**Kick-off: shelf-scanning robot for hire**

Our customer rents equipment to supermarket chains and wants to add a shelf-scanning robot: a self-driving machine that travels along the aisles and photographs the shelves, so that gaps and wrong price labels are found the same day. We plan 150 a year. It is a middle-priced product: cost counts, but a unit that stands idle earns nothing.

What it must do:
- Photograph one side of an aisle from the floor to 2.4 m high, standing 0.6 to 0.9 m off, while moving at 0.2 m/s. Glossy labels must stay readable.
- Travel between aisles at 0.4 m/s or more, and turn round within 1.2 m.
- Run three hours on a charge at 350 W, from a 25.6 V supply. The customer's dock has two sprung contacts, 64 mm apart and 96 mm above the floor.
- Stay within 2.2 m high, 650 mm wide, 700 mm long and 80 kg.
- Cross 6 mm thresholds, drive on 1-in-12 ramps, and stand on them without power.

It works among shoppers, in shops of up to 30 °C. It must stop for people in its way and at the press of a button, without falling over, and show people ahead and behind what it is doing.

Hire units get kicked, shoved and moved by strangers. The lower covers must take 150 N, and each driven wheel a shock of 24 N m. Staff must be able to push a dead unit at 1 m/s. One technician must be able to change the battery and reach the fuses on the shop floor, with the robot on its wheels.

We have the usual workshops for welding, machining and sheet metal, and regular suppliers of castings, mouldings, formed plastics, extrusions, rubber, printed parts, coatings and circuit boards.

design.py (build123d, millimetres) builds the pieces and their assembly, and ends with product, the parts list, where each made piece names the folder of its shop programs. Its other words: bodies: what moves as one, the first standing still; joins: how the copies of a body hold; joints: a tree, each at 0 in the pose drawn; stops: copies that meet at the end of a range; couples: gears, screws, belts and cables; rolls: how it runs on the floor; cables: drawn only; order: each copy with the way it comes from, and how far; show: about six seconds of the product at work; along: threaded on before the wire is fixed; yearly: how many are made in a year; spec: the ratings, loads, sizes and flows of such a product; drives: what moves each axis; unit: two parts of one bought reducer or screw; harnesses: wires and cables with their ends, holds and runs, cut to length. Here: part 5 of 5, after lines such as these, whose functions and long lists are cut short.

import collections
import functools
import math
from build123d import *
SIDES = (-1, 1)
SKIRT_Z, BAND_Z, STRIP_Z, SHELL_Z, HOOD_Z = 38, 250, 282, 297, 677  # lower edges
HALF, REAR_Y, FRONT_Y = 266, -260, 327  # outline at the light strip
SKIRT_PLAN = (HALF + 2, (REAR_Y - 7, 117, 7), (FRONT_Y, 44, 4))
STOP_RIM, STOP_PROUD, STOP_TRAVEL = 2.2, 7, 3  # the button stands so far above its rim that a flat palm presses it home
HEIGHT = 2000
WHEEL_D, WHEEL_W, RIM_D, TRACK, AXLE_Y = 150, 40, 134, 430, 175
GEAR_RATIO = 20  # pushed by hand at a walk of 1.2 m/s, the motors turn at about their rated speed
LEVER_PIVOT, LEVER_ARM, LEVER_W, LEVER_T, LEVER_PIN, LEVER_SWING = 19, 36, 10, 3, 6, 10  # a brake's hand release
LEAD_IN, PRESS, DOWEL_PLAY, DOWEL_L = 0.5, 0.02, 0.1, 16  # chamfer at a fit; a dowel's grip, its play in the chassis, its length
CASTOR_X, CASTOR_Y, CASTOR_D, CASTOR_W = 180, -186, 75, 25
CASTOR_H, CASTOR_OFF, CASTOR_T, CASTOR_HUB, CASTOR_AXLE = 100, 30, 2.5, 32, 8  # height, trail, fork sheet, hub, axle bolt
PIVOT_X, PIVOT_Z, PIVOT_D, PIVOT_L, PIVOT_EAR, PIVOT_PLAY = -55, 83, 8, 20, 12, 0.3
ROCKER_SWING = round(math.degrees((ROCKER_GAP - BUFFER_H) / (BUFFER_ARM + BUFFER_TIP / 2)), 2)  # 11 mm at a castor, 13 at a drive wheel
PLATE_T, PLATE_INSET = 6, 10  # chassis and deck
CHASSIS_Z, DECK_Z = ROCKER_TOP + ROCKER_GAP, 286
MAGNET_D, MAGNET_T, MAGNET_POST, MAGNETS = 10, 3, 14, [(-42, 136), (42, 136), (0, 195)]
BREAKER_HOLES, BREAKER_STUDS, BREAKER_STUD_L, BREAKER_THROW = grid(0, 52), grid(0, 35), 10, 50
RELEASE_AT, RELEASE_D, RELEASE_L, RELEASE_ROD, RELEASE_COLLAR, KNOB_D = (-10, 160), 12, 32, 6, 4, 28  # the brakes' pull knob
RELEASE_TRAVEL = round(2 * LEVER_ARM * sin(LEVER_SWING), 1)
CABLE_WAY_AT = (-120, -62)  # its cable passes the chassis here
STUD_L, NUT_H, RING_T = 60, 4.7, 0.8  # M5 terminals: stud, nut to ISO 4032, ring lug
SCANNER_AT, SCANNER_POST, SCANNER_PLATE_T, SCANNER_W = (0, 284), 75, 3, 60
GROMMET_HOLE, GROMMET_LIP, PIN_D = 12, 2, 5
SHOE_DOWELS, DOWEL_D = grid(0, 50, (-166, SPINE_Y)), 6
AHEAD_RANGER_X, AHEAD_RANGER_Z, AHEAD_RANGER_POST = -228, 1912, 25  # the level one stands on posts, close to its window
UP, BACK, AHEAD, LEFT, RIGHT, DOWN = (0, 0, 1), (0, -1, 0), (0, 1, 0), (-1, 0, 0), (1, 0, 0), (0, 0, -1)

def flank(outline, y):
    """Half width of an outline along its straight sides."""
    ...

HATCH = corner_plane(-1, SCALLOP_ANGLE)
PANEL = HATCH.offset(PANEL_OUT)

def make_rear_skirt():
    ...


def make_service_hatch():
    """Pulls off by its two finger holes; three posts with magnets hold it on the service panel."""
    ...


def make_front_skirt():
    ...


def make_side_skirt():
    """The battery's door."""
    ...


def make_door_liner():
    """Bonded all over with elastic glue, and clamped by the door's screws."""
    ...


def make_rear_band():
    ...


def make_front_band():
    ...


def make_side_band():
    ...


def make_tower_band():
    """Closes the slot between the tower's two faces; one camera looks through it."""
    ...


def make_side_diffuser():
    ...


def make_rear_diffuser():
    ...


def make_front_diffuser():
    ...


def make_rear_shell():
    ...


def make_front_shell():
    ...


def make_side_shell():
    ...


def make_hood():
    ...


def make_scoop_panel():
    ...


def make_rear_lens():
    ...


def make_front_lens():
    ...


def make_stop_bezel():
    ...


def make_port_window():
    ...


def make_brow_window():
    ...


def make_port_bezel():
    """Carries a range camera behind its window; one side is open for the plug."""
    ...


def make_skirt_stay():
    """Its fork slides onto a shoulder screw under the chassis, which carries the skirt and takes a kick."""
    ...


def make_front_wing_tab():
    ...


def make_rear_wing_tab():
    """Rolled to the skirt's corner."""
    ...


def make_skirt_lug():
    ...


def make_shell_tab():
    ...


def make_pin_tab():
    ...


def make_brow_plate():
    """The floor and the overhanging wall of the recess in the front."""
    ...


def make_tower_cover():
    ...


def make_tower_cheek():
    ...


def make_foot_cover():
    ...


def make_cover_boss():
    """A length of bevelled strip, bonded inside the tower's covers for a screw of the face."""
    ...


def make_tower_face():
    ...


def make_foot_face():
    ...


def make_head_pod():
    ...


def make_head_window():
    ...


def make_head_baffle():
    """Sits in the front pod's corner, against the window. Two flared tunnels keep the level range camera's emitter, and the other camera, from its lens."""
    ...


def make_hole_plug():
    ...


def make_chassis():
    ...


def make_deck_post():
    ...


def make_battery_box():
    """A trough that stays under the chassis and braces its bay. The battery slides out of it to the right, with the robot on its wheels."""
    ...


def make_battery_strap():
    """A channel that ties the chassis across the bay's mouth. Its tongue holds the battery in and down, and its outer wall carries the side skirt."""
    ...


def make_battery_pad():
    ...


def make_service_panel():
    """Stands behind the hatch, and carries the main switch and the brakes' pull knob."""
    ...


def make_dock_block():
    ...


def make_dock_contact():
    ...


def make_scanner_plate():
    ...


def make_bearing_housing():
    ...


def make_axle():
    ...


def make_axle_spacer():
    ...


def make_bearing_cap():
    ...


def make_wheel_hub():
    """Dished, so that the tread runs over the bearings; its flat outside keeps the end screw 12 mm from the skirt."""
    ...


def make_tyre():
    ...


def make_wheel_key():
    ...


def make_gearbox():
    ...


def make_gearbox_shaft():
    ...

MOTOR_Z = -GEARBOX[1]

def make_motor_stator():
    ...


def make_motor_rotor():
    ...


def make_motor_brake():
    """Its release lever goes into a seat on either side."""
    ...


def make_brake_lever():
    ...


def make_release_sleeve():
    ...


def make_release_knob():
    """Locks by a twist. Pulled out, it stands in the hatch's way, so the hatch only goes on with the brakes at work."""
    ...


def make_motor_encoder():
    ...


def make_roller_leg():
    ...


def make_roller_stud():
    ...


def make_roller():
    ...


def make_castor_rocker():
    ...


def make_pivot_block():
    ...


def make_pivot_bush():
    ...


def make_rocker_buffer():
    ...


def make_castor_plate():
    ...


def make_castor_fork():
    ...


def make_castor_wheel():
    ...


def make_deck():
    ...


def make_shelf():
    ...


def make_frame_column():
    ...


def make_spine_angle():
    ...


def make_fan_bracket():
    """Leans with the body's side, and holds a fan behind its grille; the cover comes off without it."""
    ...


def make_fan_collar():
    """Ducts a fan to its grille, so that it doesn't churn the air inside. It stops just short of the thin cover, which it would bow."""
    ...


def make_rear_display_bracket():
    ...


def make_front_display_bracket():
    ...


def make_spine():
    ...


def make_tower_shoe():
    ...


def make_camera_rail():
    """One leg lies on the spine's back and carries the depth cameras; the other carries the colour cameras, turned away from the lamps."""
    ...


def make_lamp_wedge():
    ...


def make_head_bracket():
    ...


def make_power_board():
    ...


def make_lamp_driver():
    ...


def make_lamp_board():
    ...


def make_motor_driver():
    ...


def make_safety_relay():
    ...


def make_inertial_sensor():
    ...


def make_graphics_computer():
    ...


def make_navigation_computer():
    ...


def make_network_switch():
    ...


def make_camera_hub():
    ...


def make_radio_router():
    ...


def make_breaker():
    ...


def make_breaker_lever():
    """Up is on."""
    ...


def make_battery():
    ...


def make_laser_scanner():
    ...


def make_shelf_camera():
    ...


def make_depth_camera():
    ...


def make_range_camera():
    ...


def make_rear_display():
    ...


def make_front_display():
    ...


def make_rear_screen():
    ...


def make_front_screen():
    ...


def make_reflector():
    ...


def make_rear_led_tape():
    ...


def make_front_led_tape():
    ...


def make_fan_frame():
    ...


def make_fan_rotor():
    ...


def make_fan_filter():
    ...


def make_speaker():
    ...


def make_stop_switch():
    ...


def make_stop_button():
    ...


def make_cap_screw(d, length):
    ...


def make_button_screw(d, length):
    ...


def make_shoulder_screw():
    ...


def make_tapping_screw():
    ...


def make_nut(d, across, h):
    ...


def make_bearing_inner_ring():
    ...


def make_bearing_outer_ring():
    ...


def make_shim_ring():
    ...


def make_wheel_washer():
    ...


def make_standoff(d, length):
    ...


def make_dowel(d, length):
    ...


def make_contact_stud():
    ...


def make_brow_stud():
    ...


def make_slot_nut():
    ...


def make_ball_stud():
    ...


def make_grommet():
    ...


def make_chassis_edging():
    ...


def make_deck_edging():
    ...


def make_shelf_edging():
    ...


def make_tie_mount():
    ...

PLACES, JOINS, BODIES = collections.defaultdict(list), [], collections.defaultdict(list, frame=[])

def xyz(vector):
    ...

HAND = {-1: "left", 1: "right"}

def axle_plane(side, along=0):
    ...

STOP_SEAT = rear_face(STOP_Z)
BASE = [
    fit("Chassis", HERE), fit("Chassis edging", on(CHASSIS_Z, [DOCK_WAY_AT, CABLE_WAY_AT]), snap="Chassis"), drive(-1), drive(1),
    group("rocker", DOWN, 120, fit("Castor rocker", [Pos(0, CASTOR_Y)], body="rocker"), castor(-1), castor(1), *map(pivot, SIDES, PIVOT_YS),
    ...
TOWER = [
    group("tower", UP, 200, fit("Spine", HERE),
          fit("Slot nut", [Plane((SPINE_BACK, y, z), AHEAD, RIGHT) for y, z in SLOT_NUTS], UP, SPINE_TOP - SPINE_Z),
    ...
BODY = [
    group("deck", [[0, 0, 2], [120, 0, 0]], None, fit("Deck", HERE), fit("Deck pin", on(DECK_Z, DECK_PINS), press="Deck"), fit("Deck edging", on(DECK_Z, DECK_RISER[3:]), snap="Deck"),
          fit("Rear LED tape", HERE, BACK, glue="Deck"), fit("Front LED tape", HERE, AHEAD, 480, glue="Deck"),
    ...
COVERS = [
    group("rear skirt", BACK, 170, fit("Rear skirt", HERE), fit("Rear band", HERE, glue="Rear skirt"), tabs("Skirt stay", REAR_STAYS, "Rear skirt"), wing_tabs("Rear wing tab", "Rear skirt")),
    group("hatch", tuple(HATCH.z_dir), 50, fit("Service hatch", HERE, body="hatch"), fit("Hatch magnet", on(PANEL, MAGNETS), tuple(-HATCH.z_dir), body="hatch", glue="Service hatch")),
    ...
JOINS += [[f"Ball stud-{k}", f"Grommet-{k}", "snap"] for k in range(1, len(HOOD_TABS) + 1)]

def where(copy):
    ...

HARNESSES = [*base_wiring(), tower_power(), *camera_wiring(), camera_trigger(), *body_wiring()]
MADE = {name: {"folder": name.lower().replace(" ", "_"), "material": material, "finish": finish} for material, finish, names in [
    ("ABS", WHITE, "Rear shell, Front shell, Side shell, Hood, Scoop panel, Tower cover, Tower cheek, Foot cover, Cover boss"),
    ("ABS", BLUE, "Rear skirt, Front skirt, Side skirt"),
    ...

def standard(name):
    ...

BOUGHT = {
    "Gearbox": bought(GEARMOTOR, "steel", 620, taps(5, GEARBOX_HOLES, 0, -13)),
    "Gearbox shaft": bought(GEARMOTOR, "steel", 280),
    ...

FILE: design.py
def hinge(name, base, at, axis, **words):
    return {"name": name, "type": "hinge", "on": base, "moves": name, "at": xyz(at), "axis": xyz(axis), **words}


def slide(name, at, axis, travel, **words):
    return hinge(name, "frame", at, axis, type="slide", range=[0, travel], **words)


JOINTS = [hinge("rocker", "frame", (PIVOT_X, CASTOR_Y, PIVOT_Z), AHEAD, range=[-ROCKER_SWING, ROCKER_SWING], holds_by="load")]

JOINTS += [joint for side, hand in HAND.items() for joint in (
    hinge(f"{hand} wheel", "frame", (side * TRACK / 2, AXLE_Y, WHEEL_D / 2), LEFT),
    hinge(f"{hand} rotor", "frame", axle_plane(side, MOTOR_Z).origin, LEFT),
    hinge(f"{hand} swivel", "rocker", (side * CASTOR_X, CASTOR_Y, CASTOR_H), UP),
    hinge(f"{hand} castor", f"{hand} swivel", (side * CASTOR_X, CASTOR_Y - CASTOR_OFF, CASTOR_D / 2), LEFT))]
JOINTS += [hinge(f"{hand} roller", "frame", at.position, LEFT) for hand, at in zip(HAND.values(), PLACES["Roller"])]
JOINTS += [hinge(f"fan {k}", "frame", at.position, -Plane(at).z_dir) for k, at in enumerate(PLACES["Fan rotor"], 1)]
JOINTS += [hinge(f"{hand} release", "frame", at.position, Plane(at).y_dir, range=[0, LEVER_SWING]) for hand, at in zip(HAND.values(), PLACES["Brake lever"])]
JOINTS += [slide("stop button", STOP_SEAT.origin, -STOP_SEAT.z_dir, STOP_TRAVEL),
           slide("hatch", where("Hatch magnet-3").position, HATCH.z_dir, 50, loose=True, holds_by=["Hatch magnet-3", "Service panel-1"]),
           slide("brake release", where("Release knob-1").position, PANEL.z_dir, RELEASE_TRAVEL, after={"hatch": 50}, holds_by=["Release knob-1", "Release sleeve-1"]),
           hinge("main switch", "frame", where("Breaker-1").position, PANEL.x_dir, range=[0, BREAKER_THROW], after={"hatch": 50}, holds_by=["Breaker lever-1", "Breaker-1"])]

# The release cable's sheath bears on the left brake's lever and its wire pulls the right one, so both let go alike
LEVER_EYES = [[f"{hand} release", xyz((at * Pos(LEVER_ARM, 0, LEVER_T / 2)).position), xyz(RIGHT)] for hand, at in zip(HAND.values(), PLACES["Brake lever"])]
RELEASE_WAY = [["frame", xyz(PANEL.from_local_coords((*RELEASE_AT, -RELEASE_L))), xyz(-PANEL.z_dir)], ["frame", xyz(HATCH.from_local_coords(RELEASE_AT)), xyz(-PANEL.z_dir)],
               ["frame", [*CABLE_WAY_AT, CHASSIS_Z + PLATE_T / 2], [0.2, 0.7, -0.7]], ["frame", [-112, 45, WHEEL_D / 2], xyz(AHEAD)]]
ROD_END = ["brake release", xyz(PANEL.from_local_coords((*RELEASE_AT, RELEASE_COLLAR - RELEASE_L))), xyz(-PANEL.z_dir)]
RELEASE_CABLE = [{"d": 5, "finish": "black rubber", "through": [*RELEASE_WAY, LEVER_EYES[0]]}, {"d": 1.5, "finish": "steel", "through": [ROD_END, *RELEASE_WAY, *LEVER_EYES]}]


def copies(name, piece):
    return [at * piece for at in PLACES[name]]


if __name__ == "__main__":
    assembly = Compound(children=[
        *copies("Chassis", make_chassis()),  # Chassis
        *copies("Chassis edging", make_chassis_edging()),  # Chassis edging
        *copies("Bearing housing", make_bearing_housing()),  # Bearing housing
        *copies("Shim ring", make_shim_ring()),  # Shim ring
        *copies("Axle", make_axle()),  # Axle
        *copies("Bearing inner ring", make_bearing_inner_ring()),  # Bearing inner ring
        *copies("Bearing outer ring", make_bearing_outer_ring()),  # Bearing outer ring
        *copies("Axle spacer", make_axle_spacer()),  # Axle spacer
        *copies("Bearing cap", make_bearing_cap()),  # Bearing cap
        *copies("Gearbox", make_gearbox()),  # Gearbox
        *copies("Gearbox shaft", make_gearbox_shaft()),  # Gearbox shaft
        *copies("Motor stator", make_motor_stator()),  # Motor stator
        *copies("Motor rotor", make_motor_rotor()),  # Motor rotor
        *copies("Motor brake", make_motor_brake()),  # Motor brake
        *copies("Brake lever", make_brake_lever()),  # Brake lever
        *copies("Motor encoder", make_motor_encoder()),  # Motor encoder
        *copies("Wheel key", make_wheel_key()),  # Wheel key
        *copies("Wheel hub", make_wheel_hub()),  # Wheel hub
        *copies("Tyre", make_tyre()),  # Tyre
        *copies("Wheel washer", make_wheel_washer()),  # Wheel washer
        *copies("Castor rocker", make_castor_rocker()),  # Castor rocker
        *copies("Pivot bush", make_pivot_bush()),  # Pivot bush
        *copies("Pivot block", make_pivot_block()),  # Pivot block
        *copies("Pivot pin", make_dowel(PIVOT_D, PIVOT_L)),  # Pivot pin
        *copies("Rocker buffer", make_rocker_buffer()),  # Rocker buffer
        *copies("Castor plate", make_castor_plate()),  # Castor plate
        *copies("Castor fork", make_castor_fork()),  # Castor fork
        *copies("Castor wheel", make_castor_wheel()),  # Castor wheel
        *copies("Roller leg", make_roller_leg()),  # Roller leg
        *copies("Roller stud", make_roller_stud()),  # Roller stud
        *copies("Roller", make_roller()),  # Roller
        *copies("Dock block", make_dock_block()),  # Dock block
        *copies("Dock contact", make_dock_contact()),  # Dock contact
        *copies("Contact stud", make_contact_stud()),  # Contact stud
        *copies("Deck post", make_deck_post()),  # Deck post
        *copies("Tie mount", make_tie_mount()),  # Tie mount
        *copies("Battery strap", make_battery_strap()),  # Battery strap
        *copies("Battery pad", make_battery_pad()),  # Battery pad
        *copies("Service panel", make_service_panel()),  # Service panel
        *copies("Breaker", make_breaker()),  # Breaker
        *copies("Breaker lever", make_breaker_lever()),  # Breaker lever
        *copies("Release sleeve", make_release_sleeve()),  # Release sleeve
        *copies("Release knob", make_release_knob()),  # Release knob
        *copies("Release nut", make_nut(RELEASE_D, 18, 6)),  # Release nut
        *copies("Safety relay", make_safety_relay()),  # Safety relay
        *copies("Motor driver", make_motor_driver()),  # Motor driver
        *copies("Inertial sensor", make_inertial_sensor()),  # Inertial sensor
        *copies("Power board", make_power_board()),  # Power board
        *copies("Scanner plate", make_scanner_plate()),  # Scanner plate
        *copies("Laser scanner", make_laser_scanner()),  # Laser scanner
        *copies("Spine", make_spine()),  # Spine
        *copies("Slot nut", make_slot_nut()),  # Slot nut
        *copies("Tower shoe", make_tower_shoe()),  # Tower shoe
        *copies("Camera rail", make_camera_rail()),  # Camera rail
        *copies("Shelf camera", make_shelf_camera()),  # Shelf camera
        *copies("Depth camera", make_depth_camera()),  # Depth camera
        *copies("Lamp wedge", make_lamp_wedge()),  # Lamp wedge
        *copies("Lamp board", make_lamp_board()),  # Lamp board
        *copies("Reflector", make_reflector()),  # Reflector
        *copies("Camera hub", make_camera_hub()),  # Camera hub
        *copies("Lamp driver", make_lamp_driver()),  # Lamp driver
        *copies("Head bracket", make_head_bracket()),  # Head bracket
        *copies("Range camera", make_range_camera()),  # Range camera
        *copies("Deck", make_deck()),  # Deck
        *copies("Deck edging", make_deck_edging()),  # Deck edging
        *copies("Rear LED tape", make_rear_led_tape()),  # Rear LED tape
        *copies("Front LED tape", make_front_led_tape()),  # Front LED tape
        *copies("Frame column", make_frame_column()),  # Frame column
        *copies("Spine angle", make_spine_angle()),  # Spine angle
        *copies("Network switch", make_network_switch()),  # Network switch
        *copies("Fan bracket", make_fan_bracket()),  # Fan bracket
        *copies("Fan collar", make_fan_collar()),  # Fan collar
        *copies("Fan frame", make_fan_frame()),  # Fan frame
        *copies("Fan rotor", make_fan_rotor()),  # Fan rotor
        *copies("Fan filter", make_fan_filter()),  # Fan filter
        *copies("Graphics computer", make_graphics_computer()),  # Graphics computer
        *copies("Shelf", make_shelf()),  # Shelf
        *copies("Grommet", make_grommet()),  # Grommet
        *copies("Shelf edging", make_shelf_edging()),  # Shelf edging
        *copies("Rear display bracket", make_rear_display_bracket()),  # Rear display bracket
        *copies("Rear display", make_rear_display()),  # Rear display
        *copies("Rear screen", make_rear_screen()),  # Rear screen
        *copies("Navigation computer", make_navigation_computer()),  # Navigation computer
        *copies("Radio router", make_radio_router()),  # Radio router
        *copies("Speaker", make_speaker()),  # Speaker
        *copies("Brow plate", make_brow_plate()),  # Brow plate
        *copies("Brow stud", make_brow_stud()),  # Brow stud
        *copies("Brow window", make_brow_window()),  # Brow window
        *copies("Port bezel", make_port_bezel()),  # Port bezel
        *copies("Tapping screw", make_tapping_screw()),  # Tapping screw
        *copies("Port window", make_port_window()),  # Port window
        *copies("Front display bracket", make_front_display_bracket()),  # Front display bracket
        *copies("Front display", make_front_display()),  # Front display
        *copies("Front screen", make_front_screen()),  # Front screen
        *copies("Battery box", make_battery_box()),  # Battery box
        *copies("Battery", make_battery()),  # Battery
        *copies("Rear skirt", make_rear_skirt()),  # Rear skirt
        *copies("Rear band", make_rear_band()),  # Rear band
        *copies("Skirt stay", make_skirt_stay()),  # Skirt stay
        *copies("Service hatch", make_service_hatch()),  # Service hatch
        *copies("Hatch magnet", make_dowel(MAGNET_D, MAGNET_T)),  # Hatch magnet
        *copies("Front skirt", make_front_skirt()),  # Front skirt
        *copies("Front band", make_front_band()),  # Front band
        *copies("Front wing tab", make_front_wing_tab()),  # Front wing tab
        *copies("Rear wing tab", make_rear_wing_tab()),  # Rear wing tab
        *copies("Skirt lug", make_skirt_lug()),  # Skirt lug
        *copies("Shoulder screw", make_shoulder_screw()),  # Shoulder screw
        *copies("Door liner", make_door_liner()),  # Door liner
        *copies("Side skirt", make_side_skirt()),  # Side skirt
        *copies("Side band", make_side_band()),  # Side band
        *copies("Foot cover", make_foot_cover()),  # Foot cover
        *copies("Cover boss", make_cover_boss()),  # Cover boss
        *copies("Foot face", make_foot_face()),  # Foot face
        *copies("Tower band", make_tower_band()),  # Tower band
        *copies("Tower face", make_tower_face()),  # Tower face
        *copies("Tower cheek", make_tower_cheek()),  # Tower cheek
        *copies("Tower cover", make_tower_cover()),  # Tower cover
        *copies("Head pod", make_head_pod()),  # Head pod
        *copies("Head window", make_head_window()),  # Head window
        *copies("Head baffle", make_head_baffle()),  # Head baffle
        *copies("Hole plug", make_hole_plug()),  # Hole plug
        *copies("Rear shell", make_rear_shell()),  # Rear shell
        *copies("Rear diffuser", make_rear_diffuser()),  # Rear diffuser
        *copies("Rear lens", make_rear_lens()),  # Rear lens
        *copies("Pin tab", make_pin_tab()),  # Pin tab
        *copies("Shell tab", make_shell_tab()),  # Shell tab
        *copies("Stop bezel", make_stop_bezel()),  # Stop bezel
        *copies("Stop switch", make_stop_switch()),  # Stop switch
        *copies("Stop button", make_stop_button()),  # Stop button
        *copies("Front shell", make_front_shell()),  # Front shell
        *copies("Front diffuser", make_front_diffuser()),  # Front diffuser
        *copies("Side shell", make_side_shell()),  # Side shell
        *copies("Side diffuser", make_side_diffuser()),  # Side diffuser
        *copies("Hood", make_hood()),  # Hood
        *copies("Front lens", make_front_lens()),  # Front lens
        *copies("Scoop panel", make_scoop_panel()),  # Scoop panel
        *copies("Ball stud", make_ball_stud()),  # Ball stud
        *copies("Button screw M3x6", make_button_screw(3, 6)),  # Button screw M3x6
        *copies("Button screw M3x8", make_button_screw(3, 8)),  # Button screw M3x8
        *copies("Button screw M4x12", make_button_screw(4, 12)),  # Button screw M4x12
        *copies("Button screw M4x8", make_button_screw(4, 8)),  # Button screw M4x8
        *copies("Button screw M5x10", make_button_screw(5, 10)),  # Button screw M5x10
        *copies("Button screw M5x8", make_button_screw(5, 8)),  # Button screw M5x8
        *copies("Button screw M8x16", make_button_screw(8, 16)),  # Button screw M8x16
        *copies("Cap screw M4x35", make_cap_screw(4, 35)),  # Cap screw M4x35
        *copies("Cap screw M5x20", make_cap_screw(5, 20)),  # Cap screw M5x20
        *copies("Cap screw M5x80", make_cap_screw(5, 80)),  # Cap screw M5x80
        *copies("Cap screw M6x16", make_cap_screw(6, 16)),  # Cap screw M6x16
        *copies("Cap screw M8x25", make_cap_screw(8, 25)),  # Cap screw M8x25
        *copies("Cap screw M8x35", make_cap_screw(8, 35)),  # Cap screw M8x35
        *copies("Deck pin", make_dowel(PIN_D, 2 * PLATE_T)),  # Deck pin
        *copies("Dowel", make_dowel(DOWEL_D, DOWEL_L)),  # Dowel
        *copies("Lock nut M8", make_nut(8, 13, 9.2)),  # Lock nut M8
        *copies("Nut M5", make_nut(5, 8, NUT_H)),  # Nut M5
        *copies("Standoff M3x10", make_standoff(3, 10)),  # Standoff M3x10
        *copies("Standoff M3x25", make_standoff(3, AHEAD_RANGER_POST)),  # Standoff M3x25
        *copies("Standoff M4x40", make_standoff(4, 40)),  # Standoff M4x40
        *copies("Standoff M5x75", make_standoff(5, SCANNER_POST)),  # Standoff M5x75
        *copies("Stop nut", make_nut(22, 25, 3)),  # Stop nut
    ])

product = {
    "name": "Shelf-scanning robot",
    "yearly": 150,
    "pieces": {name: MADE.get(name) or BOUGHT.get(name) or standard(name) for name in PLACES},
    "bodies": dict(BODIES),
    "joins": JOINS,  # all machine screws without a lock nut get thread locker; only the wheels' are listed
    "joints": JOINTS,
    "couples": [{"follows": f"{hand} rotor", "drive": f"{hand} wheel", "ratio": GEAR_RATIO, "between": [f"Motor rotor-{k}", f"Gearbox shaft-{k}"], "unit": True} for k, hand in enumerate(HAND.values(), 1)]
               + [{"follows": f"{hand} release", "drive": "brake release", "ratio": LEVER_SWING / RELEASE_TRAVEL, "cable": True} for hand in HAND.values()],
    "stops": [{"joint": "rocker", "at": -side * ROCKER_SWING, "between": [f"Rocker buffer-{k}", "Chassis-1"]} for k, side in enumerate(SIDES, 1)],
    "cables": RELEASE_CABLE,
    # 0.32 N m at 3000 rpm through 20:1 at 80 %; the driver limits the peak to twice that, which gives 3.7 m/s2, and the speed to 0.47 m/s
    "drives": [{"joint": f"{hand} wheel", "by": [f"Motor stator-{k}", f"Motor rotor-{k}"], "rated": 5, "peak": 10, "speed": 360, "brake": True} for k, hand in enumerate(HAND.values(), 1)],
    "rolls": {"along": xyz(AHEAD), "wheels": [[f"{hand} {joint}", f"{tread}-{k}"] for k, hand in enumerate(HAND.values(), 1) for joint, tread in (("wheel", "Tyre"), ("castor", "Castor wheel"))]},
    "harnesses": HARNESSES,
    "order": sum(BASE + TOWER + BODY + COVERS, []),
    "show": [{"light": True, "seconds": 0.5}, {"move": {"roll": 700, **{f"fan {k}": 3600 for k in (1, 2, 3)}}, "seconds": 3.5, "steady": True},
             {"move": {"roll": 580, "left swivel": 180, "right swivel": -180}, "seconds": 1}, {"move": {"roll": 280}, "seconds": 1.5}],
    "spec": {"size": [None, None, HEIGHT], "grams": 70000, "volts": 25.6, "watts": 350, "run_hours": 3,
             "loads": [*[{"joint": f"{hand} wheel", "newton_metres": 24} for hand in HAND.values()],
                       *[{"on": "Side skirt-1", "newtons": 150, "way": xyz(LEFT), "at": xyz((flank(SKIRT_PLAN, y), y, z))} for y, z in ((0, BAND_Z - 10), (110, 55))],
                       {"on": "Front skirt-1", "newtons": 150, "way": xyz(LEFT), "at": xyz((flank(SKIRT_PLAN, AXLE_Y), AXLE_Y, WHEEL_D / 2))},
                       {"on": "Front skirt-1", "newtons": 150, "way": xyz(BACK), "at": xyz((0, FRONT_Y, BAND_Z - 10))}]},
}
